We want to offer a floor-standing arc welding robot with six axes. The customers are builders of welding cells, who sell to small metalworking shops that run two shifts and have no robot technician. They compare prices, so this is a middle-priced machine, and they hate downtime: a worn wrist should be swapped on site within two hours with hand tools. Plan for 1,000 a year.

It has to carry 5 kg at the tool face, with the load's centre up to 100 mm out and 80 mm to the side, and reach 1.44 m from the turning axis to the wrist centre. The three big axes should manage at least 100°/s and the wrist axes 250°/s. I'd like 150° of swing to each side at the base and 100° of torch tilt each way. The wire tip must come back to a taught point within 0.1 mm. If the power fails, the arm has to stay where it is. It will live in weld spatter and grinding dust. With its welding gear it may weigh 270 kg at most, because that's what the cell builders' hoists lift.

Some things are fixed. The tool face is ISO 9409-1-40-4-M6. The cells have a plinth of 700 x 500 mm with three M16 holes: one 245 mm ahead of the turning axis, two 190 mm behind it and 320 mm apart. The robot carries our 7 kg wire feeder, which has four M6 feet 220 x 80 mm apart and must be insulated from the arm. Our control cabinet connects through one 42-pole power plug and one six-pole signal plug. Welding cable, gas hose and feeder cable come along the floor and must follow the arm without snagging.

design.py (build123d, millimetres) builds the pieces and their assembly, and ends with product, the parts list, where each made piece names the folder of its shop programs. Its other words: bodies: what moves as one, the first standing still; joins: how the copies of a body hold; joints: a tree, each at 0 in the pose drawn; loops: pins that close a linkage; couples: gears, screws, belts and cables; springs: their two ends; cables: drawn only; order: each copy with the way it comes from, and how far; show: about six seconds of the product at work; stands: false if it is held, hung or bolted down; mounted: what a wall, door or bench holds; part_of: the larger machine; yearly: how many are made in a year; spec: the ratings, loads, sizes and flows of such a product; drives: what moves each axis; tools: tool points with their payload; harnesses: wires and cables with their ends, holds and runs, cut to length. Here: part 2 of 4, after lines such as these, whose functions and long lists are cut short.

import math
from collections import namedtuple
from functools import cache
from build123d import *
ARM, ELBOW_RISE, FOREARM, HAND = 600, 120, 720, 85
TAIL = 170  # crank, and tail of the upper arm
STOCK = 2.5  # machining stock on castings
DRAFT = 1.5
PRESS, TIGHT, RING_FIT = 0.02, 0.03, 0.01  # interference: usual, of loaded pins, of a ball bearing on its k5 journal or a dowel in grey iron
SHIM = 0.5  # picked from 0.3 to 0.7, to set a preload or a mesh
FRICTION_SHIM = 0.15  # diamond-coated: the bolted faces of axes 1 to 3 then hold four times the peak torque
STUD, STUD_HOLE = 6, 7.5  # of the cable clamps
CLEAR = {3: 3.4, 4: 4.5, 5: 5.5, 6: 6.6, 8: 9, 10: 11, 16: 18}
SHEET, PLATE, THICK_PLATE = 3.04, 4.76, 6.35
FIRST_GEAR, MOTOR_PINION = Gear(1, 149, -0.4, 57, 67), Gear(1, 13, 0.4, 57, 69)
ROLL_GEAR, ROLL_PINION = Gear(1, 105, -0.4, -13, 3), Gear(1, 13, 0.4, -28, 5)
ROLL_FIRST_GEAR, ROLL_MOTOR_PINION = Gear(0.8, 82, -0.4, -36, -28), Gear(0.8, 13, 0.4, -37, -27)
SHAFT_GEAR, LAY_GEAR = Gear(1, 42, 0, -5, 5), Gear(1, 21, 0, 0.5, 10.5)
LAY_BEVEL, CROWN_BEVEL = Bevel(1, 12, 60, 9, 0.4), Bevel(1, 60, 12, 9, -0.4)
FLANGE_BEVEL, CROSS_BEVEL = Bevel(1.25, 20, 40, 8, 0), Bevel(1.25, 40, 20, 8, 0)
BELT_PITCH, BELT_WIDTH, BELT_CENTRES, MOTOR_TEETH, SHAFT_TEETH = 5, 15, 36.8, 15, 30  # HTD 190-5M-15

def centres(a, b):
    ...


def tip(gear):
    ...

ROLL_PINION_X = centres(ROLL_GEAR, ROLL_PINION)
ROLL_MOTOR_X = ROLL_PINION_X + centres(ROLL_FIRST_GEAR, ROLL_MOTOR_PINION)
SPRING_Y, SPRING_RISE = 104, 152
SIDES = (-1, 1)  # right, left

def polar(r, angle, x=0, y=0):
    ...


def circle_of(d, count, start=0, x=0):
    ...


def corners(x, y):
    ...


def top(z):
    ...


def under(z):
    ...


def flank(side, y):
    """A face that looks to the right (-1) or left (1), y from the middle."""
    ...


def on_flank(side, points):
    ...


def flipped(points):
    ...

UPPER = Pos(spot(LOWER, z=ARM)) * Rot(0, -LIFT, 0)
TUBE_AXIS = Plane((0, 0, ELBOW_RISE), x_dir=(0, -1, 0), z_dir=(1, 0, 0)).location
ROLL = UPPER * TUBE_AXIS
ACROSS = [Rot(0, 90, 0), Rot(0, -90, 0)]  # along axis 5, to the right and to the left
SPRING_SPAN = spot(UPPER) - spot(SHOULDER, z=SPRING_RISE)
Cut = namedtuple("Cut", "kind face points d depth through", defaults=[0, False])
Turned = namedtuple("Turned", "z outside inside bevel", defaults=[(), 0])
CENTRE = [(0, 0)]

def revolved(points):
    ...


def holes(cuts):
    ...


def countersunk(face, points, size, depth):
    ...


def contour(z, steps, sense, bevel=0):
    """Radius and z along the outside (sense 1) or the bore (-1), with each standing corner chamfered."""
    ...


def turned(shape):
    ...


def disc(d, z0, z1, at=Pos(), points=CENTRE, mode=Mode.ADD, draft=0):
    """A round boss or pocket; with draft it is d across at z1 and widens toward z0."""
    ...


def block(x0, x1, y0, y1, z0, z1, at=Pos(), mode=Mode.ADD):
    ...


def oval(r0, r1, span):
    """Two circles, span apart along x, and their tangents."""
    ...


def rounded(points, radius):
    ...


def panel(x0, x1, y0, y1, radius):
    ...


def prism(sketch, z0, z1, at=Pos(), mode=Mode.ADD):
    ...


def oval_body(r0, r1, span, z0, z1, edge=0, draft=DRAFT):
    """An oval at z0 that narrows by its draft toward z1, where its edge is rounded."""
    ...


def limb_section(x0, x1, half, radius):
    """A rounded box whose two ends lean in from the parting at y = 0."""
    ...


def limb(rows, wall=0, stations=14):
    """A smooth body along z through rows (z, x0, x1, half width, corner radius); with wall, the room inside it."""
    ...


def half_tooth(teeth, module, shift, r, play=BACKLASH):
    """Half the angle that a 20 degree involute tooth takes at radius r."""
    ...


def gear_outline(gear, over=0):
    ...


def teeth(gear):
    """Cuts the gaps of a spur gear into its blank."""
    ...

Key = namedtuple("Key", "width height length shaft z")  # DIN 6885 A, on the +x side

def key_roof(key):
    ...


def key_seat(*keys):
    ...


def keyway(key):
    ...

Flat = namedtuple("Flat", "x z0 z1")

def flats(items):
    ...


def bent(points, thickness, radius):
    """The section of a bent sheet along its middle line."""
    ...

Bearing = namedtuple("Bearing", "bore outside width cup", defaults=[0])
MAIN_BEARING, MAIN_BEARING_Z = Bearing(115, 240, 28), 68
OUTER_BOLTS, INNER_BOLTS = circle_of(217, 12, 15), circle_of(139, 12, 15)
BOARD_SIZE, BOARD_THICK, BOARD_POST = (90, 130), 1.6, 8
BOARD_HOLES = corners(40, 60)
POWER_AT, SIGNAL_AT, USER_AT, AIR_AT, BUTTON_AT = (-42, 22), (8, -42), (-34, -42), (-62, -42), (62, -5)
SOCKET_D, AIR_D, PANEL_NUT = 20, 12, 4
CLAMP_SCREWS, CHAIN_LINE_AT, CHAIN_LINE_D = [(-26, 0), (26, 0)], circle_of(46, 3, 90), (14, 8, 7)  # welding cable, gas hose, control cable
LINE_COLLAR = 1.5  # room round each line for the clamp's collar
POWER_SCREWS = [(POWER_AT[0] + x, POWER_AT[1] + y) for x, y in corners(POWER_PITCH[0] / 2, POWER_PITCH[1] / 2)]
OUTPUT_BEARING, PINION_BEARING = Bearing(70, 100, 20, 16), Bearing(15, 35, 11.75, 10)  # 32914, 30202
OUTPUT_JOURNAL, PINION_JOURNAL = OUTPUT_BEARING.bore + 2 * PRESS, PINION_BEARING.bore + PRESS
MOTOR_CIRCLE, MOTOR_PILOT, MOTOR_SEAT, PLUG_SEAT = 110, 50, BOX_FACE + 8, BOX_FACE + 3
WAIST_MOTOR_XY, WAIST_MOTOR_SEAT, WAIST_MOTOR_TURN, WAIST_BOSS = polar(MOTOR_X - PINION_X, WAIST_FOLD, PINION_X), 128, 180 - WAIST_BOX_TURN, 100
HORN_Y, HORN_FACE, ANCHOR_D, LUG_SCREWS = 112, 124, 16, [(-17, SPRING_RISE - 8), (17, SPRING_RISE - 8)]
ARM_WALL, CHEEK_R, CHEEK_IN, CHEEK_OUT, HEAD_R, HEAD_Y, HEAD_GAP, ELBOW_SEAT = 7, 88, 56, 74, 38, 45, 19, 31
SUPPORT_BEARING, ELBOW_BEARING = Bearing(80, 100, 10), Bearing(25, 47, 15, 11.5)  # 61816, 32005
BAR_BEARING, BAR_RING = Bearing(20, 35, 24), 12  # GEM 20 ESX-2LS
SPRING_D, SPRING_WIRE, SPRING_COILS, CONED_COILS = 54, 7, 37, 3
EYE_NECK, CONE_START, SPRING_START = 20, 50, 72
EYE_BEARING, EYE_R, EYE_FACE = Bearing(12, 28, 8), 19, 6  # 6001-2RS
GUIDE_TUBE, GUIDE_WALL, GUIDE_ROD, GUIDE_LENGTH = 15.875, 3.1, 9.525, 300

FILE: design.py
PLUG_D, PLUG_END, TUBE_SOCKET, ROD_SOCKET = SPRING_D - 2 * SPRING_WIRE - 0.7, SPRING_START + 4, 15, 32
SPRING_EYE_CUTS = [Cut("bore", ACROSS[0] * top(EYE_FACE), CENTRE, EYE_BEARING.outside - PRESS, 2 * EYE_FACE, True),
                   Cut("bore", top(PLUG_END), CENTRE, 16, TUBE_SOCKET), Cut("drill", top(PLUG_END), CENTRE, 9.7, ROD_SOCKET)]  # play for retaining compound
ANCHOR_PIN = Turned(86, [(10, SPRING_Y - 2), (EYE_BEARING.bore - 0.01, SPRING_Y + 4), (ANCHOR_D + PRESS, HORN_FACE + PLATE), (22, HORN_FACE + PLATE + 4)])


@cache
def make_balance_spring():
    """Close-wound, and drawn as stretched; its end coils are coned down behind the heads of the two eyes."""
    r, taper, steps, span = (SPRING_D - SPRING_WIRE) / 2, (PLUG_D - EYE_NECK) / 2, 12, SPRING_SPAN.length
    cone = [(r - taper * (1 - k / steps / CONED_COILS), CONE_START + (SPRING_START - CONE_START) * k / steps / CONED_COILS) for k in range(steps * CONED_COILS)]
    body = [(r, SPRING_START + (span - 2 * SPRING_START) * k / steps / SPRING_COILS) for k in range(steps * SPRING_COILS + 1)]
    with BuildPart() as part:
        with BuildLine():
            coils = Spline(*[(*polar(radius, 360 * k / steps), z) for k, (radius, z) in enumerate([*cone, *body, *[(radius, span - z) for radius, z in cone[::-1]]])])
        with BuildSketch(Plane(coils @ 0, z_dir=coils % 0)):
            Circle(SPRING_WIRE / 2)
        sweep(path=coils, is_frenet=True)
    return part.part


@cache
def spring_eye_casting():
    plug, neck = PLUG_D / 2, EYE_NECK / 2
    with BuildPart() as eye:
        for side in ACROSS:
            add(side * Rot(0, 0, 180 if side is ACROSS[0] else 0) * oval_body(EYE_R, 9, 30, 0, EYE_FACE, 1.5, 5))
        add(revolved([(0, 27), (7, 28), (neck, 34), (neck, CONE_START), (plug - 0.5, SPRING_START - 1.1), (plug - 0.5, PLUG_END - 1), (0, PLUG_END)]))
    return eye.part


def make_spring_eye():
    with BuildPart() as part:
        add(spring_eye_casting())
        holes(SPRING_EYE_CUTS)
    return part.part


def make_anchor_pin():
    with BuildPart() as part:
        add(turned(ANCHOR_PIN))
    return part.part


def make_guide_tube():
    with BuildPart() as part:
        disc(GUIDE_TUBE, 0, GUIDE_LENGTH)
        disc(GUIDE_TUBE - 2 * GUIDE_WALL, 0, GUIDE_LENGTH, mode=Mode.SUBTRACT)
    return part.part


def make_guide_rod():
    with BuildPart() as part:
        disc(GUIDE_ROD, 0, GUIDE_LENGTH)
    return part.part


# ---------------------------------------------------------------- elbow housing and axis 4
CASE_R, CASE_END_R, CASE_BACK, CASE_FLOOR, CASE_FRONT, NOSE_Z = 69, 39, -45, 5, 20, 160
ROLL_MOTOR_SEAT, ROLL_MOTOR_CIRCLE, ROLL_MOTOR_PILOT = 50, 72, 30
FRONT_BEARING_Z, REAR_BEARING, TUBE_SEAL = 128, Bearing(60, 85, 17, 14), Bearing(80, 100, 10)  # 32914 and 32912
SMALL_BEARING, SHAFT_BEARING, SHAFT_SEAL = Bearing(10, 22, 6), Bearing(25, 37, 7), Bearing(25, 40, 7)  # 6900, 6805
EAR_IN, EAR_OUT, EAR_TOP, EAR_TAIL = 48, 66, 58, 35
STUB_SCREWS, STUB_PILOT = circle_of(50, 4, 45), 32
STRUT_SCREWS = [(-TAIL, -20), (-TAIL, 26)]
ELBOW_CLAMP_AT, CLAMP_STAND = (-110, 39), 36
BELT_SCREWS, LOBE_SCREWS, HIDDEN_SCREW = [polar(63, a) for a in (60, 120, 240, 300)], [polar(32, a, ROLL_MOTOR_X) for a in (-55, 55)], [(-63, 0)]
CASE_DOWELS, ROLL_STOP_R, ROLL_PIN_R = [polar(63, 95), polar(63, -95)], 48.5, 45
ELBOW_CLAMP_CUT, LEAD_CLIP_CUT = Cut("tap", flank(-1, -CLAMP_STAND), [ELBOW_CLAMP_AT], 6, 9), Cut("tap", flank(-1, EAR_OUT - 2), [(0, 48)], 6, 8)
ELBOW_CUTS = [
    Cut("bore", TUBE_AXIS * top(NOSE_Z), CENTRE, OUTPUT_BEARING.outside - 2 * PRESS, NOSE_Z - FRONT_BEARING_Z),
    Cut("bore", TUBE_AXIS * under(CASE_FLOOR), CENTRE, REAR_BEARING.outside - 2 * PRESS, CASE_FRONT - CASE_FLOOR),
    Cut("bore", TUBE_AXIS * under(CASE_FLOOR), [(ROLL_PINION_X, 0)], SMALL_BEARING.outside, 7.2),
    Cut("bore", TUBE_AXIS * under(CASE_FLOOR), [(ROLL_MOTOR_X, 0)], ROLL_MOTOR_PILOT, ROLL_MOTOR_SEAT - CASE_FLOOR, True),
    Cut("tap", TUBE_AXIS * top(ROLL_MOTOR_SEAT), circle_of(ROLL_MOTOR_CIRCLE, 4, 45, ROLL_MOTOR_X), 5, 12),
    Cut("tap", TUBE_AXIS * under(CASE_BACK), BELT_SCREWS + LOBE_SCREWS + HIDDEN_SCREW, 5, 14),
    Cut("ream", TUBE_AXIS * under(CASE_BACK), CASE_DOWELS, 5 - PRESS, 9),
    Cut("mill", TUBE_AXIS * under(CASE_FLOOR + 7), [(ROLL_PINION_X, 0)], 17, 1),
    ELBOW_CLAMP_CUT, LEAD_CLIP_CUT,
    *[cut for s in SIDES for cut in (
        Cut("bore", flank(s, EAR_OUT), CENTRE, STUB_PILOT, EAR_OUT - EAR_IN, True),
        Cut("tap", flank(s, EAR_OUT), STUB_SCREWS, 6, 13), Cut("tap", flank(s, EAR_OUT), on_flank(s, STRUT_SCREWS), 8, 12))],
    Cut("ream", flank(1, EAR_OUT), [(-TAIL, 0)], BAR_BEARING.bore - TIGHT, 2 * EAR_OUT, True),
]


@cache
def elbow_housing_casting():
    with BuildSketch() as ear:
        add(rounded([(-TAIL - 32, EAR_TAIL), (-TAIL - 30, -32), (44, -54), (82, 112), (CASE_BACK + 4, 112), (CASE_BACK + 4, EAR_TOP)], 0))
        for corner, radius in (((44, -54), 48), ((-TAIL - 30, -32), 28), ((-TAIL - 32, EAR_TAIL), 14), ((CASE_BACK, EAR_TOP), 3)):
            fillet(ear.vertices().sort_by_distance(corner)[0], radius)
    with BuildPart() as housing:
        prism(ear.sketch, 2 - EAR_OUT, EAR_OUT - 2, flank(-1, 0))
        fillet([e for e in housing.edges() if abs(e.center().Y) > EAR_IN and e.center().Z < 111], 2.5)
        prism(rounded([(-80, -70), (80, -70), (80, 40), (50, 113), (-50, 113), (-80, 40)], 0), -250, 100, Plane.YZ.location, Mode.INTERSECT)
        prism(panel(-EAR_IN, EAR_IN, -90, 62, 8), -250, 100, Plane.YZ.location, Mode.SUBTRACT)
        for s in SIDES:
            disc(70, EAR_IN + 2, EAR_OUT, flank(s, 0), draft=3)
            prism(panel(-TAIL - 15, -TAIL + 15, -27, 35, 12), -s * (EAR_IN + 2), -s * EAR_OUT, flank(-1, 0))
            add(Pos(-135, 0, 14) * flank(s, EAR_OUT) * oval_body(9, 9, 65, 0, -6, draft=15), mode=Mode.SUBTRACT)
            disc(32, EAR_IN + 1, BAR_RING, flank(s, 0), [(-TAIL, 0)], draft=5)
        disc(16, EAR_IN + 1, CLAMP_STAND, flank(1, 0), on_flank(1, [ELBOW_CLAMP_AT]), draft=5)
        add(TUBE_AXIS * oval_body(CASE_R, CASE_END_R, ROLL_MOTOR_X, CASE_BACK, CASE_FRONT, 7, 0))
        prism(panel(-33, 33, -33, 33, 9), 0, ROLL_MOTOR_SEAT, TUBE_AXIS * Pos(ROLL_MOTOR_X, 0))
        add(TUBE_AXIS * revolved([(0, 10), (61, 10), (61, 42), (56, 48), (56, 120), (60, 126), (60, NOSE_Z - 4), (57, NOSE_Z - 1), (57, NOSE_Z), (0, NOSE_Z)]))
        prism(oval(57, 37, ROLL_PINION_X), CASE_BACK - 3, CASE_FLOOR, TUBE_AXIS, Mode.SUBTRACT)
        disc(40, CASE_BACK - 3, CASE_FLOOR, TUBE_AXIS, [(ROLL_MOTOR_X, 0)], Mode.SUBTRACT)
        disc(19, CASE_BACK - 3, -16, TUBE_AXIS, [(0, ROLL_STOP_R)], Mode.SUBTRACT)
        disc(ROLL_MOTOR_PILOT - 2 * STOCK, 0, ROLL_MOTOR_SEAT, TUBE_AXIS, [(ROLL_MOTOR_X, 0)], Mode.SUBTRACT)
        add(TUBE_AXIS * revolved([(0, 0), (38, 0), (38, 28), (47, 40), (47, 112), (45, 118), (45, NOSE_Z + 5), (0, NOSE_Z + 5)]), mode=Mode.SUBTRACT)
    return housing.part


def make_elbow_housing():
    with BuildPart() as part:
        add(elbow_housing_casting())
        holes(ELBOW_CUTS)
    return part.part


STUB_FACE, STUB_END = EAR_OUT + 6, SPRING_Y + 3.8
ELBOW_STUB = Turned(ELBOW_SEAT, [(ELBOW_BEARING.bore + PRESS, HEAD_Y + 1), (STUB_PILOT - 0.02, EAR_OUT), (68, STUB_FACE), (24, SPRING_Y - 10), (17, SPRING_Y - 4), (EYE_BEARING.bore, STUB_END)])
ELBOW_STUB_CUTS = [*countersunk(top(STUB_FACE), STUB_SCREWS, 6, 6), Cut("tap", top(STUB_END), CENTRE, 5, 12)]


def make_elbow_stub():
    """Carries one elbow bearing inside and the spring's eye outside."""
    with BuildPart() as part:
        add(turned(ELBOW_STUB))
        holes(ELBOW_STUB_CUTS)
    return part.part


COVER_BACK = CASE_BACK - 10
GEAR_COVER_CUTS = [
    Cut("bore", top(CASE_BACK), CENTRE, SHAFT_SEAL.outside, 7.5),
    Cut("mill", top(CASE_BACK - 7.5), CENTRE, 32, 2.5, True),
    Cut("bore", top(CASE_BACK), [(ROLL_PINION_X, 0)], SMALL_BEARING.outside, SMALL_BEARING.width),
    Cut("mill", top(CASE_BACK - SMALL_BEARING.width), [(ROLL_PINION_X, 0)], 17, 1),
    Cut("drill", top(CASE_BACK), BELT_SCREWS + LOBE_SCREWS, CLEAR[5], 10, True),
    Cut("ream", top(CASE_BACK), CASE_DOWELS, 5 + PRESS, 10, True),
    Cut("ream", top(CASE_BACK), [(0, ROLL_STOP_R)], 16 - TIGHT, 10, True),
    Cut("tap", top(CASE_BACK), [(ROLL_MOTOR_X, 0)], 12, 10, True),  # oil level
    *countersunk(under(COVER_BACK), HIDDEN_SCREW, 5, 10),
]


@cache
def gear_cover_casting():
    return oval_body(CASE_R, CASE_END_R, ROLL_MOTOR_X, CASE_BACK, COVER_BACK)


def make_gear_cover():
    with BuildPart() as part:
        add(gear_cover_casting())
        holes(GEAR_COVER_CUTS)
    return part.part


BELT_FLANGE, BELT_FLOOR, BELT_BACK, WRIST_MOTOR_CIRCLE = COVER_BACK - 9, -116, -126, 63
WRIST_MOTORS = [ROLL * Pos(x, 0, BELT_BACK) * Rot(180, 0, -90) for x in (BELT_CENTRES, -BELT_CENTRES)]
WRIST_MOTOR_SCREWS = [p for s in SIDES for p in circle_of(WRIST_MOTOR_CIRCLE, 4, 45, s * BELT_CENTRES)]
BELT_HOUSING_CUTS = [
    Cut("drill", top(COVER_BACK), BELT_SCREWS, CLEAR[5], COVER_BACK - BELT_FLANGE, True),
    Cut("ream", top(COVER_BACK), CASE_DOWELS, 5 + PRESS, COVER_BACK - BELT_FLANGE, True),
    Cut("mill", under(BELT_BACK), [(s * BELT_CENTRES, 0) for s in SIDES], 32, BELT_FLOOR - BELT_BACK, True),  # play to tension the belts
    *[Cut("tap", under(BELT_BACK), [p for p in WRIST_MOTOR_SCREWS if (abs(p[0]) < BELT_CENTRES) == through], 5, BELT_FLOOR - BELT_BACK, through) for through in (True, False)],
]


@cache
def belt_housing_body():
    with BuildPart() as housing:
        disc(2 * CASE_R + 2, COVER_BACK, BELT_FLANGE, draft=2)
        loft([top(BELT_FLANGE + 1) * panel(-69, 69, -46, 46, 32), top(BELT_BACK) * panel(-66, 66, -36, 36, 18)])
        loft([top(COVER_BACK) * panel(-69.3, 69.3, -46.3, 46.3, 32), top(BELT_FLANGE + 1) * panel(-69, 69, -46, 46, 32)])
    return housing.part


@cache
def belt_housing_room():
    with BuildPart() as room:
        loft([top(COVER_BACK + STOCK) * panel(-59, 59, -39, 39, 30), top(BELT_FLOOR) * panel(-55, 55, -30, 30, 16)])
    return room.part


@cache
def belt_housing_casting():
    with BuildPart() as housing:
        add(belt_housing_body())
        add(belt_housing_room(), mode=Mode.SUBTRACT)
    return housing.part


def make_belt_housing():
    with BuildPart() as part:
        add(belt_housing_casting())
        holes(BELT_HOUSING_CUTS)
    return part.part


TUBE_BACK, TUBE_END, TUBE_WALL, TUBE_BORE = -26, FOREARM - 90, 5.5, 32
TUBE_ROWS = [(NOSE_Z + 6, -46, 46, 46, 40), (260, -44, 44, 45, 32), (480, -41, 41, 42, 25), (TUBE_END, -47, 47, 40, 20)]
TUBE_JOURNALS = Turned(TUBE_BACK, [(60, 24), (66, FRONT_BEARING_Z - 2), (OUTPUT_JOURNAL, FRONT_BEARING_Z + 20), (TUBE_SEAL.bore, NOSE_Z + 2), (88, NOSE_Z + 8)],
                       [(SHAFT_SEAL.outside, TUBE_BACK + 8), (SHAFT_BEARING.outside, TUBE_BACK + 15), (TUBE_BORE, NOSE_Z + 8)])
TUBE_KEY, FORK_SCREWS, FORK_DOWELS = Key(8, 7, 14, 60, -5), corners(26, 31), [(0, 31), (0, -31)]
TUBE_CUTS = [Cut("bore", top(TUBE_END), CENTRE, SHAFT_BEARING.outside, SHAFT_BEARING.width + 0.3), Cut("tap", top(TUBE_END), FORK_SCREWS, 6, 11), Cut("dowel", top(TUBE_END), FORK_DOWELS, 5 - PRESS, 9)]


@cache
def arm_tube_body():
    with BuildPart() as tube:
        add(limb(TUBE_ROWS, stations=8))
        add(turned(TUBE_JOURNALS._replace(inside=())))
    return tube.part


@cache
def arm_tube_room():
    with BuildPart() as room:
        add(limb([(NOSE_Z + 18, *TUBE_ROWS[0][1:]), *TUBE_ROWS[1:-1], (TUBE_END - 20, *TUBE_ROWS[-1][1:])], TUBE_WALL, 8))
        r = TUBE_BORE / 2
        add(revolved([(0, TUBE_BACK - 40), (r, TUBE_BACK - 39), (r, 10), (22, 30), (26, NOSE_Z), (21, TUBE_END - 40), (r, TUBE_END - 30), (r, TUBE_END + 39), (0, TUBE_END + 40)]))
    return room.part


@cache
def arm_tube_casting():
    with BuildPart() as tube:
        add(arm_tube_body())
        add(arm_tube_room(), mode=Mode.SUBTRACT)
    return tube.part


def make_arm_tube():
    with BuildPart() as part:
        add(arm_tube_casting())
        seats = contour(TUBE_BACK, TUBE_JOURNALS.inside, -1)[:-2]
        add(revolved([(0, TUBE_BACK), *seats, (0, seats[-1][1])]), mode=Mode.SUBTRACT)
        key_seat(TUBE_KEY)
        holes(TUBE_CUTS)
    return part.part


ROLL_WHEEL = Turned(ROLL_GEAR.z0, [(tip(ROLL_GEAR), ROLL_GEAR.z1)], [(60 + 0.02, ROLL_GEAR.z1)])
ROLL_WHEEL_CUTS = [Cut("drill", top(ROLL_GEAR.z1), [(0, -ROLL_PIN_R)], 6, ROLL_GEAR.z1 - ROLL_GEAR.z0, True)]
ROLL_PINION_SHAFT = Turned(CASE_BACK - 6, [(10, ROLL_PINION.z0), (tip(ROLL_PINION), ROLL_PINION.z1), (11.2, CASE_FLOOR + 1), (10, CASE_FLOOR + 7)])
ROLL_FIRST_WHEEL = Turned(CASE_BACK, [(13.5, CASE_BACK + 1), (20, ROLL_FIRST_GEAR.z0), (tip(ROLL_FIRST_GEAR), ROLL_FIRST_GEAR.z1)], [(10 - PRESS, ROLL_FIRST_GEAR.z1)])
ROLL_KEY = Key(3, 3, 10, 10, -36)


def make_roll_wheel():
    with BuildPart() as part:
        add(turned(ROLL_WHEEL))
        keyway(TUBE_KEY)
        holes(ROLL_WHEEL_CUTS)
        teeth(ROLL_GEAR)
    return part.part


def make_roll_pinion_shaft():
    with BuildPart() as part:
        add(turned(ROLL_PINION_SHAFT))
        key_seat(ROLL_KEY)
        teeth(ROLL_PINION)
    return part.part


def make_roll_first_wheel():
    with BuildPart() as part:
        add(turned(ROLL_FIRST_WHEEL))
        keyway(ROLL_KEY)
        teeth(ROLL_FIRST_GEAR)
    return part.part


# ---------------------------------------------------------------- axes 5 and 6
PULLEY_HUB, PULLEY_LENGTH = 9, 27
PULLEY_Z = (COVER_BACK - 2, COVER_BACK - 2.2 - PULLEY_LENGTH)  # front ends of the two shaft pulleys
THROAT, FORK_BACK, FORK_GAP, FORK_FACE, FORK_HALF, WRIST_R = -43.5, TUBE_END - FOREARM, 20.5, 45, 50, 42
SHAFT_GEAR_Z = (TUBE_END + 6, TUBE_END + 17)  # middles of the gears on the two shafts
BUSH = Bearing(12.75, 19, 12)
OUTER_BACK, OUTER_END, INNER_BACK, INNER_END = PULLEY_Z[0] - PULLEY_LENGTH, SHAFT_GEAR_Z[0] + 4.8, PULLEY_Z[1] - PULLEY_LENGTH + 3, SHAFT_GEAR_Z[1] + 6
OUTER_SHAFT = Turned(OUTER_BACK, [(25 + RING_FIT, TUBE_BACK + 15), (28.575, TUBE_END - SHAFT_BEARING.width), (25 + RING_FIT, OUTER_END)],
                     [(BUSH.outside - 2 * PRESS, OUTER_BACK + BUSH.width), (17.5, OUTER_END - BUSH.width), (BUSH.outside - 2 * PRESS, OUTER_END)])
INNER_SHAFT = Turned(INNER_BACK, [(12, OUTER_BACK - 0.2), (12.7, SHAFT_GEAR_Z[0] + SHAFT_GEAR.z1), (12 + RING_FIT, INNER_END)])
LONG_KEY, SHORT_KEY = Key(3, 3, 20, 10, 0), Key(3, 3, 8, 10, 0)
OUTER_KEYS, INNER_KEYS = ([LONG_KEY._replace(shaft=d, z=pulley - 12), SHORT_KEY._replace(shaft=d, z=gear)] for d, pulley, gear in zip((25, 12), PULLEY_Z, SHAFT_GEAR_Z))
BEND_WHEEL, TURN_WHEEL = (Turned(SHAFT_GEAR.z0, [(tip(SHAFT_GEAR), SHAFT_GEAR.z1)], [(d - PRESS, SHAFT_GEAR.z1)]) for d in (25, 12))


def make_bend_shaft():  # the outer of the two shafts in the tube
    with BuildPart() as part:
        add(turned(OUTER_SHAFT))
        key_seat(*OUTER_KEYS)
    return part.part


def make_turn_shaft():
    with BuildPart() as part:
        add(turned(INNER_SHAFT))
        key_seat(*INNER_KEYS)
    return part.part


def make_bend_gear():
    with BuildPart() as part:
        add(turned(BEND_WHEEL))
        keyway(OUTER_KEYS[1]._replace(z=0))
        teeth(SHAFT_GEAR)
    return part.part


def make_turn_gear():
    with BuildPart() as part:
        add(turned(TURN_WHEEL))
        keyway(INNER_KEYS[1]._replace(z=0))
        teeth(SHAFT_GEAR)
    return part.part


# ---------------------------------------------------------------- wrist
# A closed, greased unit that comes off the tube by four screws. Each shaft in the tube drives a lay shaft in one cheek,
# and that a crown wheel on axis 5: the right one tilts the wrist, the left one turns the flange through a cross shaft
LAY_X, LAY_MIDDLE, LAY_END = centres(SHAFT_GEAR, LAY_GEAR), FOREARM - sum(SHAFT_GEAR_Z) / 2, 11
LAY_WHEEL = Turned(-LAY_END, [(13.5, -LAY_GEAR.z1), (17, LAY_GEAR.z0), (tip(LAY_GEAR), LAY_GEAR.z1), (13.5, LAY_END)], [(10 - PRESS, LAY_END)])
LAY_KEY, LAY_SEAT = LONG_KEY._replace(z=LAY_MIDDLE), LAY_MIDDLE - LAY_END
TILT_BEARING, TILT_BEARING_X, NEEDLES = Bearing(20, 32, 7), 22.5, Bearing(12, 16, 10)  # 6804-2RS, HK1210
FORK_ROWS = [(FORK_BACK, *TUBE_ROWS[-1][1:]), (-45, -48.5, 48.5, 41, 15), (0, -49, 49, 41.5, 12)]
FORK_SEAT, FORK_SLOT, SLOT_FLOOR, CROWN_FLOOR, SIDE_SCREWS = -82, 8.5, 25.5, 34.5, circle_of(69, 4, 45)
FORK_CUTS = [
    Cut("mill", under(FORK_BACK), CENTRE, 48, INNER_END + 1 - TUBE_END),
    Cut("mill", under(FORK_BACK), circle_of(2 * LAY_X, 2), 25, -LAY_SEAT - FORK_BACK),
    Cut("mill", under(-LAY_SEAT), circle_of(2 * LAY_X, 2), SMALL_BEARING.outside + 0.04, SMALL_BEARING.width),  # play for retaining compound
    Cut("ream", under(SMALL_BEARING.width - LAY_SEAT), circle_of(2 * LAY_X, 2), NEEDLES.outside - TIGHT, 39.5),  # R6, for a drawn cup in light metal
    Cut("drill", under(FORK_BACK), FORK_SCREWS, CLEAR[6], FORK_SEAT - FORK_BACK, True),
    Cut("ream", under(FORK_BACK), FORK_DOWELS, 5 + PRESS, 9),
    *[cut for side in ACROSS for cut in (
        Cut("mill", side * top(FORK_HALF), CENTRE, 2 * WRIST_R + 1, FORK_HALF - FORK_FACE),
        Cut("mill", side * top(FORK_FACE), CENTRE, 62, FORK_FACE - CROWN_FLOOR),
        Cut("bore", side * top(CROWN_FLOOR), CENTRE, TILT_BEARING.outside, CROWN_FLOOR - TILT_BEARING_X),
        Cut("mill", side * top(TILT_BEARING_X), CENTRE, 29, TILT_BEARING_X - FORK_GAP, True),
        Cut("tap", side * top(FORK_FACE), SIDE_SCREWS, 3, 7))],
]


def screw_slots(side):
    """Outlines of the pockets that take the fork's screws and their key."""
    return [panel(x - FORK_SLOT, x + FORK_SLOT, -side * FORK_SEAT, -side * (THROAT - 3), FORK_SLOT - 5) for x, _ in FORK_SCREWS[:2]]


@cache
def wrist_fork_body():
    with BuildPart() as fork:
        disc(2 * WRIST_R, -FORK_HALF, FORK_HALF, ACROSS[0])
        prism(limb_section(-48, 48, FORK_HALF, 3), -FORK_HALF, FORK_HALF, mode=Mode.INTERSECT)
        add(limb(FORK_ROWS, stations=4))
        for s in SIDES:  # the nose dips into these at the ends of axis 5
            loft([flank(-1, s * y) * panel(-half, half, z, THROAT + 8, 3) for y, half, z in ((27, FORK_GAP + 0.5, THROAT + 1), (43, FORK_GAP + 1.5, -61))], mode=Mode.SUBTRACT)
    return fork.part


def make_wrist_fork():
    with BuildPart() as part:
        add(wrist_fork_body())
        block(-FORK_GAP, FORK_GAP, -60, 60, THROAT, 60, mode=Mode.SUBTRACT)
        for s in SIDES:
            for slot in screw_slots(s):
                prism(slot, SLOT_FLOOR, WRIST_R, flank(s, 0), Mode.SUBTRACT)
        holes(FORK_CUTS)
    return part.part


def make_lay_gear():  # the left one is turned over, to meet the inner shaft's gear
    with BuildPart() as part:
        add(turned(LAY_WHEEL))
        keyway(LONG_KEY)
        teeth(LAY_GEAR)
    return part.part


GREASE_CAP = Bearing(25, 28, 4)
WRIST_COVER = Turned(FORK_FACE, [(2 * WRIST_R, FORK_HALF)], [(GREASE_CAP.outside, FORK_HALF)], 3.5)
WRIST_COVER_CUTS = countersunk(top(FORK_HALF), SIDE_SCREWS, 3, FORK_HALF - FORK_FACE)


def make_wrist_cover():
    with BuildPart() as part:
        add(turned(WRIST_COVER))
        holes(WRIST_COVER_CUTS)
    return part.part


TILT_HALF, TILT_FLOOR, TILT_NOSE, NOSE_D, LID_D, LID_SEAT = 20, 5, 66, 64, 73, 16.5
FLANGE_BEARING, FLANGE_BEARING_Z = Bearing(17, 35, 10), 44  # a matched pair of 7003, back to back
NOSE_SCREWS, LID_SCREWS = circle_of(57, 4, 45), circle_of(64, 6, 30)
TRUNNION_D, COLLAR_D, COLLAR_X, CROWN_HUB, THRUST_X = TILT_BEARING.bore + RING_FIT, 23.5, TILT_BEARING_X + TILT_BEARING.width, (33.5, 44), 8.7
TILT_KEY, CROWN_KEY, CROSS_KEY = Key(4, 4, 8, 20, 12), Key(4, 4, 8, 20, sum(CROWN_HUB) / 2), Key(4, 4, 8, 12, 2)
TILT_CUTS = [
    Cut("bore", top(TILT_NOSE), CENTRE, FLANGE_BEARING.outside, TILT_NOSE - FLANGE_BEARING_Z),
    Cut("mill", top(FLANGE_BEARING_Z), CENTRE, 30, 28),
    Cut("tap", top(TILT_NOSE), NOSE_SCREWS, 3, 8, True),
    Cut("bore", ACROSS[1] * top(TILT_HALF), CENTRE, LID_D, TILT_HALF - LID_SEAT),
    Cut("mill", ACROSS[1] * top(LID_SEAT), CENTRE, 54, LID_SEAT + TILT_FLOOR),
    Cut("ream", ACROSS[1] * top(-TILT_FLOOR), CENTRE, TILT_BEARING.bore - PRESS, TILT_HALF - TILT_FLOOR, True),
    Cut("tap", ACROSS[1] * top(LID_SEAT), LID_SCREWS, 3, 6),
]

TILT_LID = Turned(THRUST_X + 1.3, [(26, LID_SEAT), (LID_D - 0.07, TILT_HALF)], [(TILT_BEARING.bore - PRESS, TILT_HALF)])
TILT_LID_CUTS = countersunk(top(TILT_HALF), LID_SCREWS, 3, TILT_HALF - LID_SEAT)
BEND_TRUNNION = Turned(TILT_FLOOR + 0.5, [(TRUNNION_D, COLLAR_X), (COLLAR_D, CROWN_HUB[0] - SHIM), (TRUNNION_D, CROWN_HUB[1])])
HOLLOW_TRUNNION = Turned(THRUST_X + 1, [(TRUNNION_D, COLLAR_X), (COLLAR_D, COLLAR_X + 1.5)], [(NEEDLES.outside - PRESS, COLLAR_X + 1.5)])
CROSS_SHAFT = Turned(1 - TILT_FLOOR, [(NEEDLES.bore, COLLAR_X + 2), (COLLAR_D, CROWN_HUB[0] - SHIM), (TRUNNION_D, CROWN_HUB[1])])


@cache
def tilt_body_blank():
    slope, back = TILT_HALF * math.tan(math.radians(DRAFT)), TILT_NOSE - 8
    with BuildPart() as nose:
        disc(NOSE_D, back - 1, TILT_NOSE)
        prism(rounded([(0, back), (40, back + 1), (40, TILT_NOSE), (-40, TILT_NOSE), (-40, back + 1)], 0), -40, 40, flank(-1, 0), Mode.INTERSECT)
    with BuildPart() as body:
        disc(50, 20, TILT_NOSE - 5)
        block(-TILT_HALF, TILT_HALF, -30, 30, 0, TILT_NOSE, mode=Mode.INTERSECT)
        add(ACROSS[0] * revolved([(0, -TILT_HALF), (WRIST_R - slope, -TILT_HALF), (WRIST_R, 0), (WRIST_R - slope, TILT_HALF), (0, TILT_HALF)]))
        add(nose.part)
    return body.part


def make_tilt_body():
    with BuildPart() as part:
        add(tilt_body_blank())
        holes(TILT_CUTS)
        block(0, TILT_HALF, 0, key_roof(TILT_KEY), -TILT_KEY.width / 2, TILT_KEY.width / 2, mode=Mode.SUBTRACT)
    return part.part


def make_tilt_lid():
    with BuildPart() as part:
        add(turned(TILT_LID))
        holes(TILT_LID_CUTS)
    return part.part


def make_bend_trunnion():
    with BuildPart() as part:
        add(turned(BEND_TRUNNION))
        key_seat(TILT_KEY, CROWN_KEY)
    return part.part


def make_hollow_trunnion():
    with BuildPart() as part:
        add(turned(HOLLOW_TRUNNION))
    return part.part


def make_cross_shaft():
    with BuildPart() as part:
        add(turned(CROSS_SHAFT))
        key_seat(CROSS_KEY, CROWN_KEY)
    return part.part


NOSE_GAP = 0.3  # the ring stands off the tilt body, so that its spigot clamps the bearings
NOSE_FACE = 75 + NOSE_GAP
NOSE_RING = Turned(TILT_NOSE - 2, [(FLANGE_BEARING.outside - 0.04, TILT_NOSE + NOSE_GAP), (NOSE_D - 1, NOSE_FACE)], [(30, NOSE_FACE - SHAFT_SEAL.width), (SHAFT_SEAL.outside, NOSE_FACE)])
NOSE_RING_CUTS = [Cut("drill", top(NOSE_FACE), NOSE_SCREWS, CLEAR[3], NOSE_FACE - TILT_NOSE, True)]
# Tool face to ISO 9409-1-40-4-M6.
TOOL_FLANGE = Turned(19, [(10 + PRESS, 30), (14, 38), (FLANGE_BEARING.bore, TILT_NOSE - 2), (22, TILT_NOSE), (SHAFT_SEAL.bore, HAND - 8), (50, HAND)], [(0, HAND - 4), (25, HAND)])
TOOL_SCREWS, TOOL_DOWEL, FLANGE_FLAT = circle_of(40, 4, 45), [(0, -20)], Flat(4.55, 18, 26)
TOOL_FLANGE_CUTS = [Cut("tap", top(HAND), TOOL_SCREWS, 6, 8, True), Cut("ream", top(HAND), TOOL_DOWEL, 6, 8, True)]


def make_nose_ring():
    with BuildPart() as part:
        add(turned(NOSE_RING))
        holes(NOSE_RING_CUTS)
    return part.part


def make_tool_flange():
    with BuildPart() as part:
        add(turned(TOOL_FLANGE))
        flats([FLANGE_FLAT])
        holes(TOOL_FLANGE_CUTS)
    return part.part


# ---------------------------------------------------------------- feeder bracket
TRAY_TOP, TRAY_REAR, TRAY_FRONT, TRAY_LIP = 212, -605, -135, 32
TRAY_SCREWS = [(x, TRAY_TOP - 21) for x in (-TAIL, -385, -440)]
FEEDER_FEET = [(x, s * 40) for x in (-380, -160) for s in SIDES]
CHAIN_TOP, TRAY_USER, TRAY_AIR = (-565, 0), (-470, -22), (-500, 38)
TRAY_CUTS = [Cut("drill", flank(s, EAR_OUT), on_flank(s, TRAY_SCREWS), CLEAR[6], SHEET, True) for s in SIDES]


def feeder_strut_outline():
    x, z = TRAY_SCREWS[0]
    with BuildSketch() as sketch:
        add(rounded([(x - 12, -32), (x + 12, -32), (x + 12, z + 12), (x - 12, z + 12), (x - 12, 104), (TRAY_SCREWS[1][0] + 5, z + 10), (TRAY_SCREWS[2][0] - 12, z + 10),
                     (TRAY_SCREWS[2][0] - 12, z - 10), (TRAY_SCREWS[1][0], z - 10), (x - 12, 82)], 3))
        for points, size in ((STRUT_SCREWS, 8), (TRAY_SCREWS, 6)):
            with Locations(*points):
                Circle(CLEAR[size] / 2, mode=Mode.SUBTRACT)
    return sketch.sketch


def make_feeder_strut():
    with BuildPart() as part:
        extrude(feeder_strut_outline(), THICK_PLATE)
    return part.part


TRAY_HOLES = [(FEEDER_FEET, CLEAR[6]), ([(CHAIN_TOP[0] + x, y) for x, y in CLAMP_SCREWS], CLEAR[6]), ([TRAY_USER], SOCKET_D + 0.3), ([TRAY_AIR], AIR_D + 0.3),
              *[([(CHAIN_TOP[0] + x, y)], size + 2 * LINE_COLLAR) for (x, y), size in zip(CHAIN_LINE_AT, CHAIN_LINE_D)]]


def make_feeder_tray():
    y, z = EAR_OUT - SHEET / 2, TRAY_TOP - SHEET / 2
    with BuildPart() as part:
        prism(bent([(-y, TRAY_TOP - TRAY_LIP), (-y, z), (y, z), (y, TRAY_TOP - TRAY_LIP)], SHEET, SHEET), TRAY_REAR, TRAY_FRONT, Plane.YZ.location)
        for points, d in TRAY_HOLES:
            disc(d, TRAY_TOP - SHEET, TRAY_TOP, points=points, mode=Mode.SUBTRACT)
        holes(TRAY_CUTS)
    return part.part


def make_measuring_board():  # reads the six resolvers
    with BuildPart() as part:
        with BuildSketch():
            Rectangle(*BOARD_SIZE)
            with Locations(*BOARD_HOLES):
                Circle(1.6, mode=Mode.SUBTRACT)
        extrude(amount=BOARD_THICK)
    return part.part


# ---------------------------------------------------------------- bought: standard parts
def hexagon(across_flats):
    with BuildSketch() as sketch:
        RegularPolygon(across_flats / 2, 6, major_radius=False)
    return sketch.sketch


def screw(d, length, head, key):
    with BuildPart() as part:
        add(revolved([(0, -length), (0.4 * d, -length), (d / 2, 0.1 * d - length), *head, (0, head[-1][1])]))
        prism(hexagon(key), head[-1][1] - 0.4 * d, head[-1][1], mode=Mode.SUBTRACT)
    return part.part


@cache
def make_cap_screw(d, length):  # ISO 4762
    r, key = {3: (2.75, 2.5), 4: (3.5, 3), 5: (4.25, 4), 6: (5, 5), 8: (6.5, 6), 10: (8, 8), 16: (12, 14)}[d]
    return screw(d, length, [(d / 2, 0), (r, 0), (r, 0.9 * d), (r - 0.1 * d, d)], key)


@cache
def make_sunk_screw(d, length):  # ISO 10642
    return screw(d, length, [(d / 2, -0.62 * d), (1.12 * d, 0)], {3: 2, 5: 3, 6: 4, 8: 5}[d])


@cache
def make_button_screw(d, length):  # ISO 7380
    r, key = {5: (4.75, 3), 6: (5.25, 4), 8: (7, 5)}[d]
    return screw(d, length, [(d / 2, 0), (r, 0), (r, 0.08 * d), (0.9 * r, 0.22 * d), (0.45 * r, 0.55 * d)], key)


@cache
def make_ring(bore, outside, width):  # washers, shims, bushes and spring pins
    return revolved([(bore / 2, 0), (outside / 2, 0), (outside / 2, width), (bore / 2, width)])


@cache
def make_dowel(d, length):  # ISO 2338
    c = d / 10
    return revolved([(0, 0), (d / 2 - c, 0), (d / 2, c), (d / 2, length - c), (d / 2 - c, length), (0, length)])


def make_nut(d, across_flats, height):
    with BuildPart() as part:
        extrude(hexagon(across_flats), height)
        disc(d, 0, height, mode=Mode.SUBTRACT)
    return part.part


def make_ring_nut(d, outside, width, face):  # DIN 981; its narrow face lies at z = 0
    with BuildPart() as part:
        add(revolved([(d / 2, 0), (face / 2, 0), (outside / 2, width / 3), (outside / 2, width), (d / 2, width)]))
        with PolarLocations(outside / 2, 4, 45):
            Box(outside / 8, 4, 2 * width, mode=Mode.SUBTRACT)
    return part.part


@cache
def make_lock_nut(d):  # ISO 7040
    across_flats, height, collar = {6: (10, 5.2, 7), 10: (16, 8.4, 11.4)}[d]
    with BuildPart() as part:
        add(make_nut(d, across_flats, height))
        add(revolved([(d / 2, height), (0.47 * across_flats, height), (0.4 * across_flats, collar), (d / 2, collar)]))
    return part.part


@cache
def make_oil_plug():  # DIN 908 M12 x 1.5 on its copper ring
    return screw(12, 10.5, [(6, 0), (7.75, 0), (7.75, 1.5), (8.5, 1.5), (8.5, 4.5)], 6)


def make_friction_shim(bore, bolts, size):
    with BuildPart() as part:
        add(make_ring(bore, OUTPUT_BEARING.bore - 1, FRICTION_SHIM))
        disc(CLEAR[size], 0, FRICTION_SHIM, points=bolts, mode=Mode.SUBTRACT)
    return part.part


def race(b):
    return b.bore / 2 + 0.16 * (b.outside - b.bore)


@cache
def make_inner_ring(b):
    """A taper roller bearing has its cup's back at z = 0; the rollers are drawn with the cone."""
    r, h = b.bore / 2, (b.outside - b.bore) / 2
    if not b.cup:
        return make_ring(b.bore, 2 * race(b), b.width)
    return revolved([(r, 1), (r + 0.3 * h, 1), (r + 0.3 * h, 2), (r + 0.62 * h - 0.05, 2), (r + 0.85 * h - 0.05, b.cup), (r + 0.5 * h, b.cup + 1), (r + 0.5 * h, b.width), (r + 0.6, b.width), (r, b.width - 0.6)])


@cache
def make_outer_ring(b):
    r, out, h = b.bore / 2, b.outside / 2, (b.outside - b.bore) / 2
    if not b.cup:
        return revolved([(race(b) + 0.2, 0), (out - 0.3, 0), (out, 0.3), (out, b.width - 0.3), (out - 0.3, b.width), (race(b) + 0.2, b.width)])
    return revolved([(r + 0.62 * h, 0), (out - 0.6, 0), (out, 0.6), (out, b.cup), (r + 0.85 * h, b.cup), (r + 0.62 * h, 2)])


@cache
def make_elbow_inner_ring():
    """The bearing's own seal is drawn with the cone: it sits on the large rib, and its lip runs on the face of the cup."""
    b = ELBOW_BEARING
    rib, lip = (b.bore + b.outside) / 4, b.outside / 2 - 0.5
    with BuildPart() as part:
        add(make_inner_ring(b))
        add(revolved([(rib, b.cup + 2), (lip - 1, b.cup + 2), (lip - 0.5, b.cup + 0.05), (lip, b.cup + 0.05), (lip, b.cup + 3), (rib, b.cup + 3)]))
    return part.part


def make_main_inner_ring():
    b, r = MAIN_BEARING, 88
    with BuildPart() as part:
        add(revolved([(b.bore / 2, 0), (r - 2, 0), (r - 2, 6), (r + 6, b.width / 2), (r - 2, b.width - 6), (r - 2, b.width), (b.bore / 2, b.width)]))
        holes([Cut("drill", under(0), INNER_BOLTS, CLEAR[8], b.width, True), Cut("mill", under(0), INNER_BOLTS, 14, 8.5)])
    return part.part


MAIN_RING_CUTS = [Cut("tap", under(0), OUTER_BOLTS, 8, 20)]


def make_main_outer_ring():
    b, r = MAIN_BEARING, 88
    with BuildPart() as part:
        add(revolved([(b.outside / 2, 0), (r, 0), (r, 7.9), (r + 6.1, b.width / 2), (r, b.width - 7.9), (r, b.width), (b.outside / 2, b.width)]))
        holes(MAIN_RING_CUTS)
    return part.part


@cache
def make_bar_inner_ring():
    with BuildPart() as part:
        Sphere(14.5)
        disc(24, -BAR_RING, BAR_RING)
        disc(BAR_BEARING.bore, -20, 20, mode=Mode.SUBTRACT)
    return part.part


@cache
def make_bar_outer_ring():
    with BuildPart() as part:
        disc(BAR_BEARING.outside, -6, 6)
        Sphere(14.55, mode=Mode.SUBTRACT)
    return part.part


@cache
def make_seal(s):  # DIN 3760 A; the air side lies at z = 0
    r, out = s.bore / 2, s.outside / 2
    return revolved([(r + 1, 0), (out, 0), (out, s.width), (out - 1.5, s.width), (out - 1.5, 1.5), (r + 2.5, 1.5), (r + 2.5, 0.8 * s.width), (r, 0.7 * s.width), (r, 0.55 * s.width), (r + 1, 0.4 * s.width)])


@cache
def make_insulator():
    with BuildPart() as part:
        disc(20, 0, 20)
        disc(6, -12, 0)
        disc(6, 11, 20, mode=Mode.SUBTRACT)
    return part.part


@cache
def make_board_post():
    with BuildPart() as part:
        extrude(hexagon(5.5), BOARD_POST)
        disc(3, -4, 0)
        disc(3, 2, BOARD_POST, mode=Mode.SUBTRACT)
    return part.part


# ---------------------------------------------------------------- bought: drive parts
def pitch_cone(gear):
    return math.atan2(gear.teeth, gear.mate), gear.module * math.hypot(gear.teeth, gear.mate) / 2


def bevel_points(gear):
    """Radius and height over the apex of a bevel gear's tooth corners: root and tip at the toe, tip and root at the heel."""
    cone, reach = pitch_cone(gear)
    root, crest, toe = gear.module * (gear.shift - 1.5), gear.module * (gear.shift + 1), 1 - gear.face / reach
    return [(f * (reach * math.sin(cone) + h * math.cos(cone)), f * (reach * math.cos(cone) - h * math.sin(cone))) for h, f in ((root, toe), (crest, toe), (crest, 1), (root, 1))]


def bevel_teeth(gear, start):
    cone, reach = pitch_cone(gear)
    count = gear.teeth / math.cos(cone)
    pitch = count * gear.module / 2
    side = [polar(r, 180 / count - half_tooth(count, gear.module, gear.shift, r, 0.06), -pitch) for r in (pitch + (gear.shift + h) * gear.module for h in (-1.25, -0.55, 0, 0.55, 1))]
    side.append((side[-1][0] + gear.module, side[-1][1]))
    with BuildPart() as gap:
        loft([Rot(0, math.degrees(cone), 0) * top(f * reach) * rounded([(f * x, f * y) for x, y in side + flipped(side)[::-1]], 0) for f in (0.99 - gear.face / reach, 1.01)])
    with Locations(*[Rot(0, 0, 360 * (k + start) / gear.teeth) for k in range(gear.teeth)]):
        add(gap.part, mode=Mode.SUBTRACT)


@cache
def make_lay_pinion():
    rim, race, r, shoulder, end = bevel_points(LAY_BEVEL), NEEDLES.bore / 2, (10 + RING_FIT) / 2, LAY_SEAT - SMALL_BEARING.width, LAY_MIDDLE + LAY_END
    with BuildPart() as part:
        add(revolved([(0, rim[0][1]), *rim, (rim[3][0], 31), (race, 32), (race, shoulder), (r, shoulder), (r, end), (0, end)]))
        key_seat(LAY_KEY)
        bevel_teeth(LAY_BEVEL, 0.5)
    return part.part


@cache
def make_crown_wheel():
    rim, r, (front, back) = bevel_points(CROWN_BEVEL), (TILT_BEARING.bore - PRESS) / 2, (x - LAY_X for x in CROWN_HUB)
    with BuildPart() as part:
        add(revolved([(r, front), (15, front), (15, rim[0][1]), *rim, (rim[3][0], back - 1), (15, back), (r, back)]))
        keyway(CROWN_KEY._replace(z=0))
        bevel_teeth(CROWN_BEVEL, 0)
    return part.part


def make_cross_wheel():  # dished round the boss of the tilt lid
    rim, r = bevel_points(CROSS_BEVEL), (NEEDLES.bore - TIGHT) / 2
    with BuildPart() as part:
        add(revolved([(r, CROSS_SHAFT.z), (11, CROSS_SHAFT.z), (11, 4), (16.5, 4), (16.5, rim[0][1]), *rim, (rim[3][0], LID_SEAT - 0.5), (13.5, LID_SEAT - 0.5), (13.5, THRUST_X), (r, THRUST_X)]))
        keyway(CROSS_KEY)
        bevel_teeth(CROSS_BEVEL, 0)
    return part.part


def make_turn_pinion():
    rim, r, back = bevel_points(FLANGE_BEVEL), (10 - PRESS) / 2, TOOL_FLANGE.outside[0][1]
    with BuildPart() as part:
        add(revolved([(r, rim[0][1]), *rim, (rim[3][0], back), (r + 0.4, back), (r, back - 0.4)]))
        block(FLANGE_FLAT.x, 5.5, -2.4, 2.4, TOOL_FLANGE.z, FLANGE_FLAT.z1 - 0.5)
        bevel_teeth(FLANGE_BEVEL, 0.5)
    return part.part


@cache
def make_grease_cap():  # its face lies at z = 0
    with BuildPart() as part:
        disc(GREASE_CAP.outside + 0.2, -GREASE_CAP.width, 0)
        disc(GREASE_CAP.bore, -GREASE_CAP.width, -1.5, mode=Mode.SUBTRACT)
    return part.part


def pulley_r(count):
    return count * BELT_PITCH / 2 / math.pi - 0.57


def set_screw_cut(hub, bore):
    return [Cut("tap", Pos(hub / 2, 0, PULLEY_HUB / 2) * ACROSS[0], CENTRE, 4, (hub - bore) / 2 + 0.5, True)]


PULLEYS = {"Bend pulley": (SHAFT_TEETH, 38, 25), "Turn pulley": (SHAFT_TEETH, 24, 12), "Motor pulley": (MOTOR_TEETH, 21, 10)}


@cache
def make_pulley(count, hub, bore):
    r = pulley_r(count)
    with BuildPart() as part:
        disc(2 * r, PULLEY_HUB, PULLEY_LENGTH)
        disc(3.1, PULLEY_HUB + 1, PULLEY_LENGTH - (count == SHAFT_TEETH), points=circle_of(2 * r - 1.2, count), mode=Mode.SUBTRACT)
        disc(hub, 0, PULLEY_HUB)
        if count == SHAFT_TEETH:
            for z in (PULLEY_HUB, PULLEY_LENGTH - 1):
                disc(2 * r + 3, z, z + 1)
        disc(bore + PRESS, 0, PULLEY_LENGTH, mode=Mode.SUBTRACT)
        keyway(LONG_KEY._replace(shaft=bore, z=PULLEY_HUB))
        holes(set_screw_cut(hub, bore))
    return part.part


@cache
def make_set_screw():  # ISO 4026 M4 x 4
    return screw(4, 4, [(2, 0)], 2)


@cache
def make_belt():
    big, small = pulley_r(SHAFT_TEETH), pulley_r(MOTOR_TEETH)
    with BuildPart() as part:
        extrude(oval(big + 1.7, small + 1.7, BELT_CENTRES), BELT_WIDTH)
        extrude(oval(big, small, BELT_CENTRES), BELT_WIDTH, mode=Mode.SUBTRACT)
    return part.part


# A servo motor stands on its flange at z = 0, with its shaft down and its connection lid reaching along x.
Motor = namedtuple("Motor", "flange body length lid reach circle screw pilot nose shaft pinion seat")
WAIST_MOTOR = Motor(100, 88, 160, 32, 52, MOTOR_CIRCLE, 6, MOTOR_PILOT, 55, 17, MOTOR_PINION, WAIST_MOTOR_SEAT)
ARM_MOTOR = WAIST_MOTOR._replace(length=131, nose=14, seat=MOTOR_SEAT)
ROLL_MOTOR = Motor(66, 64, 172, 32, 68, ROLL_MOTOR_CIRCLE, 5, ROLL_MOTOR_PILOT, 62, 14, ROLL_MOTOR_PINION, ROLL_MOTOR_SEAT)
BEND_MOTOR = Motor(56, 55, 186, 30, 55, WRIST_MOTOR_CIRCLE, 5, 21, 30, 10, None, PULLEY_Z[0] - PULLEY_HUB - BELT_BACK)
TURN_MOTOR = BEND_MOTOR._replace(nose=3, seat=PULLEY_Z[1] - PULLEY_HUB - BELT_BACK)
MOTOR_FLANGE, RING_GROOVE = 8, -3.5


def motor_rooms(m):
    """From and to along z of the winding, the brake and the resolver."""
    end = m.length - m.lid
    return (12 if m.pinion else 62, end - 28), (end - 24, end - 6), (end + 2, end + 16)


def motor_key(m):
    return LONG_KEY._replace(z=PULLEY_LENGTH - 12 - m.seat)


def motor_socket(m):
    return m.reach + m.flange * 0.18, 0, m.length - m.lid - 4


@cache
def make_motor_case(m):
    f, b, end = m.flange / 2, m.body / 2, m.length - m.lid
    with BuildPart() as part:
        prism(panel(-b, b, -b, b, 0.24 * m.body if m.flange > 90 else 6), MOTOR_FLANGE, end)
        for x, y in circle_of(m.circle, 4, 45):  # flutes over the screws
            prism(panel(x - math.copysign(m.screw, x), 2 * x, y - math.copysign(m.screw, y), 2 * y, m.screw), MOTOR_FLANGE, end - 10, mode=Mode.SUBTRACT)
        prism(panel(-f, f, -f, f, 0.12 * m.flange), 0, MOTOR_FLANGE)
        if m is ROLL_MOTOR:
            prism(panel(-f, m.reach + f, -f, f, 12), end, m.length)
            fillet(part.edges().group_by(Axis.Z)[-1], 4)
        else:
            add(oval_body(min(f, b + 4), min(f, b + 4) - (0 if m.pinion else 5), m.reach, end, m.length, 4))
        if m is WAIST_MOTOR:
            disc(0.3 * m.body, m.length - 1, m.length + 1.5, draft=30)
        disc(m.pilot, -m.nose, 0)
        if m.pinion:
            add(top(RING_GROOVE - 1.4) * make_ring(m.pilot - 3.2, m.pilot + 1, 2.8), mode=Mode.SUBTRACT)
        disc(19, end - 4, end, points=[motor_socket(m)[:2]])
        disc(CLEAR[m.screw] + (0 if m.pinion else 0.5), 0, MOTOR_FLANGE, points=circle_of(m.circle, 4, 45), mode=Mode.SUBTRACT)
        disc(m.shaft + 0.1, -m.nose, m.length - 8, mode=Mode.SUBTRACT)
        for z0, z1 in motor_rooms(m):
            disc(0.82 * m.body, z0, z1, mode=Mode.SUBTRACT)
    return part.part


@cache
def make_motor_winding(m):
    z0, z1 = motor_rooms(m)[0]
    return revolved([(0.23 * m.body, z0), (0.41 * m.body, z0), (0.41 * m.body, z1), (0.23 * m.body, z1)])


@cache
def make_motor_brake(m):
    z0, z1 = motor_rooms(m)[1]
    return revolved([(0.35 * m.body, z0), (0.41 * m.body, z0), (0.41 * m.body, z1), (m.shaft, z1), (m.shaft, z0 + 4), (0.35 * m.body, z0 + 4)])


@cache
def make_motor_resolver(m):
    z0, z1 = motor_rooms(m)[2]
    return revolved([(0.19 * m.body, z0), (0.41 * m.body, z0), (0.41 * m.body, z0 + 3), (0.3 * m.body, z0 + 3), (0.3 * m.body, z1), (0.19 * m.body, z1)])


@cache
def make_motor_rotor(m):
    winding, brake, resolver = motor_rooms(m)
    with BuildPart() as part:
        disc(m.shaft, m.pinion.z1 - m.seat if m.pinion else -m.seat, m.length - 10)
        disc(0.44 * m.body, winding[0] + 0.2, winding[1] - 0.2)
        disc(0.66 * m.body, brake[0] + 0.2, brake[0] + 3.8)
        disc(0.36 * m.body, resolver[0] + 2, resolver[1] - 2)
        if m.pinion:
            prism(gear_outline(m.pinion), m.pinion.z0 - m.seat, m.pinion.z1 - m.seat)
        else:
            key_seat(motor_key(m))
    return part.part


@cache
def make_o_ring(pilot):
    with BuildPart() as part:
        Torus(pilot / 2 - 0.6, 1)
    return part.part


# ---------------------------------------------------------------- bought: electric fittings
TRUNK_D, BRANCH_D, LEAD_D, TRUNK_STAND, LEAD_STAND, GLAND_HEIGHT = 22, 17, 8, 24, 9, 18


@cache
def make_harness_clamp(bore, stand, stud=STUD):
    """A hinged ring on a stud; the bundle runs along x."""
    with BuildPart() as part:
        extrude(hexagon(11), stand - bore / 2 - 1)
        disc(stud, -stud, 0)
        disc(bore + 6, -7, 7, top(stand) * ACROSS[0])
        disc(bore, -8, 8, top(stand) * ACROSS[0], mode=Mode.SUBTRACT)
    return part.part


def make_gland():
    with BuildPart() as part:
        extrude(hexagon(36), 6)
        disc(32, -6, 0)
        disc(30, 6, GLAND_HEIGHT, draft=10)
        disc(TRUNK_D, -6, GLAND_HEIGHT, mode=Mode.SUBTRACT)
    return part.part


def make_lamp():
    with BuildPart() as part:
        disc(22, 0, 42)
        fillet(part.edges().sort_by(Axis.Z)[-1], 8)
        disc(26, 0, 12)
        disc(STUD, -STUD, 0)
    return part.part


@cache
def make_panel_fitting(d, front, rear):
    """A round socket, button or air coupling, threaded for a nut behind the panel, whose face is z = 0."""
    with BuildPart() as part:
        disc(d, -rear, front)
        disc(d + 6, 0, 3)
        disc(d - 5, front - 2, front, mode=Mode.SUBTRACT)
    return part.part


def make_signal_plug():
    return turned(Turned(0, [(26, 18), (22, 42), (16, 54)], [(SOCKET_D, 10), (0, 54)]))


POWER_FLANGE, POWER_BODY, POWER_INSERT, POWER_HOOD = 46.5, 34, 32, 36.5  # half lengths


def make_power_socket():
    with BuildPart() as part:
        prism(panel(-21.5, 21.5, -POWER_FLANGE, POWER_FLANGE, 4), 0, 4)
        prism(panel(-19, 19, -POWER_BODY, POWER_BODY, 4), 4, 24)
        prism(panel(-17, 17, -POWER_INSERT, POWER_INSERT, 2), -12, 0)
        for s in SIDES:  # spring latches over the rim of the hood
            prism(rounded([(s * x, z) for x, z in ((18, 5), (23.6, 5), (23.6, 24), (22.8, 24), (21.9, 20.1), (22.6, 20.1), (22.6, 6), (18, 6))], 0), -16, 16, flank(-1, 0))
        disc(CLEAR[4], 0, 4, Pos(*POWER_AT).inverse(), POWER_SCREWS, Mode.SUBTRACT)
    return part.part


def make_power_plug():
    with BuildPart() as part:
        loft([top(16) * panel(-21.5, 21.5, -POWER_HOOD, POWER_HOOD, 5), top(88) * panel(-19, 19, -POWER_BODY, POWER_BODY, 6)])
        fillet(part.edges().group_by(Axis.Z)[-1], 4)
        prism(panel(-22.5, 22.5, -POWER_HOOD, POWER_HOOD, 5), 16, 20)
        prism(panel(-19, 19, -POWER_BODY, POWER_BODY, 4), 16, 24, mode=Mode.SUBTRACT)
        prism(hexagon(30), -1, 11, top(64) * flank(-1, POWER_BODY))
        disc(22, 11, 29, top(64) * flank(-1, POWER_BODY), draft=8)
    return part.part


# ---------------------------------------------------------------- bought: welding gear
FEEDER_Z, FEEDER_HALF, FEEDER_REAR, FEEDER_FRONT, FEEDER_HEIGHT, FEEDER_WALL, WIRE_Z = TRAY_TOP + 20, 62, -445, -90, 210, 4, 95
FEEDER = UPPER * top(FEEDER_Z)
FEEDER_SEAM = [(-460, 140), (-392, 140), (-348, 50), (-165, 50), (-122, 140), (-60, 140)]
FEEDER_CUTS = [Cut("tap", under(0), FEEDER_FEET, 6, 14, True)]
FEEDER_INLETS = {"power": (20, 52), "gas": (-26, 66), "control": (-14, 30), "air": (38, 80)}  # y and z
FEEDER_OUTLETS = {"trigger": (-36, 58), "sensor": (-14, 64), "air": (-36, 28), "sense": (-14, 36)}
EURO_THREAD, TORCH_SOCKET = 33, Pos(FEEDER_FRONT + 22, 0, WIRE_Z) * ACROSS[0]  # Euro torch connector, M33 x 2
FEED_ROLLS = [(x, WIRE_Z + s * 15.5) for x in (-235, -175) for s in SIDES]


@cache
def feeder_shell():
    def solid(wall):
        x0, x1, z0, z1 = FEEDER_REAR + wall, FEEDER_FRONT - wall, wall, FEEDER_HEIGHT - wall
        with BuildPart() as part:
            prism(rounded([(x0, z0), (x1, z0), (x1, z1 - 58), (x1 - 82, z1), (x0 + 46, z1), (x0, z1 - 48)], 22 - wall), wall - FEEDER_HALF, FEEDER_HALF - wall, flank(-1, 0))
            fillet([e for e in part.edges() if abs(e.center().Y) > 1], 14 - wall)
        return part.part

    with BuildPart() as shell:
        add(solid(0))
        for k in range(7):
            prism(panel(-7, 7, -42, 42, 4), FEEDER_HEIGHT - 1, FEEDER_HEIGHT + 4, Pos(-362 + 26 * k, 0))
        for s in SIDES:
            for x in (-300, -262, -224):
                prism(panel(x - 6, x + 6, 60, 178, 5), s * (FEEDER_HALF - 2), s * (FEEDER_HALF + 1), flank(-1, 0), Mode.SUBTRACT)
        add(solid(FEEDER_WALL), mode=Mode.SUBTRACT)
    return shell.part


def feeder_lid_zone(gap):
    return rounded([*[(x, z + gap) for x, z in FEEDER_SEAM], (-60, 260), (-460, 260)], 24)


def make_feeder_base():
    with BuildPart() as part:
        add(feeder_shell())
        prism(feeder_lid_zone(0), -80, 80, flank(-1, 0), Mode.SUBTRACT)
        disc(16, 1, 16, points=FEEDER_FEET)
        disc(42, FEEDER_FRONT - 2, FEEDER_FRONT + 20, Plane.YZ.location, [(0, WIRE_Z)])
        disc(EURO_THREAD, -2, 10, TORCH_SOCKET)
        disc(18, FEEDER_FRONT - 3, FEEDER_FRONT + 18, Plane.YZ.location, list(FEEDER_OUTLETS.values()))
        disc(18, FEEDER_REAR - 10, FEEDER_REAR + 3, Plane.YZ.location, list(FEEDER_INLETS.values()))
        disc(18, FEEDER_REAR + 3, FEEDER_REAR - 85, Plane.YZ.location, [(0, WIRE_Z)], draft=4)  # wire conduit's socket
        holes(FEEDER_CUTS)
    return part.part


def make_feeder_lid():
    with BuildPart() as part:
        add(feeder_shell())
        prism(feeder_lid_zone(0), -80, 80, flank(-1, 0), Mode.INTERSECT)
    return part.part
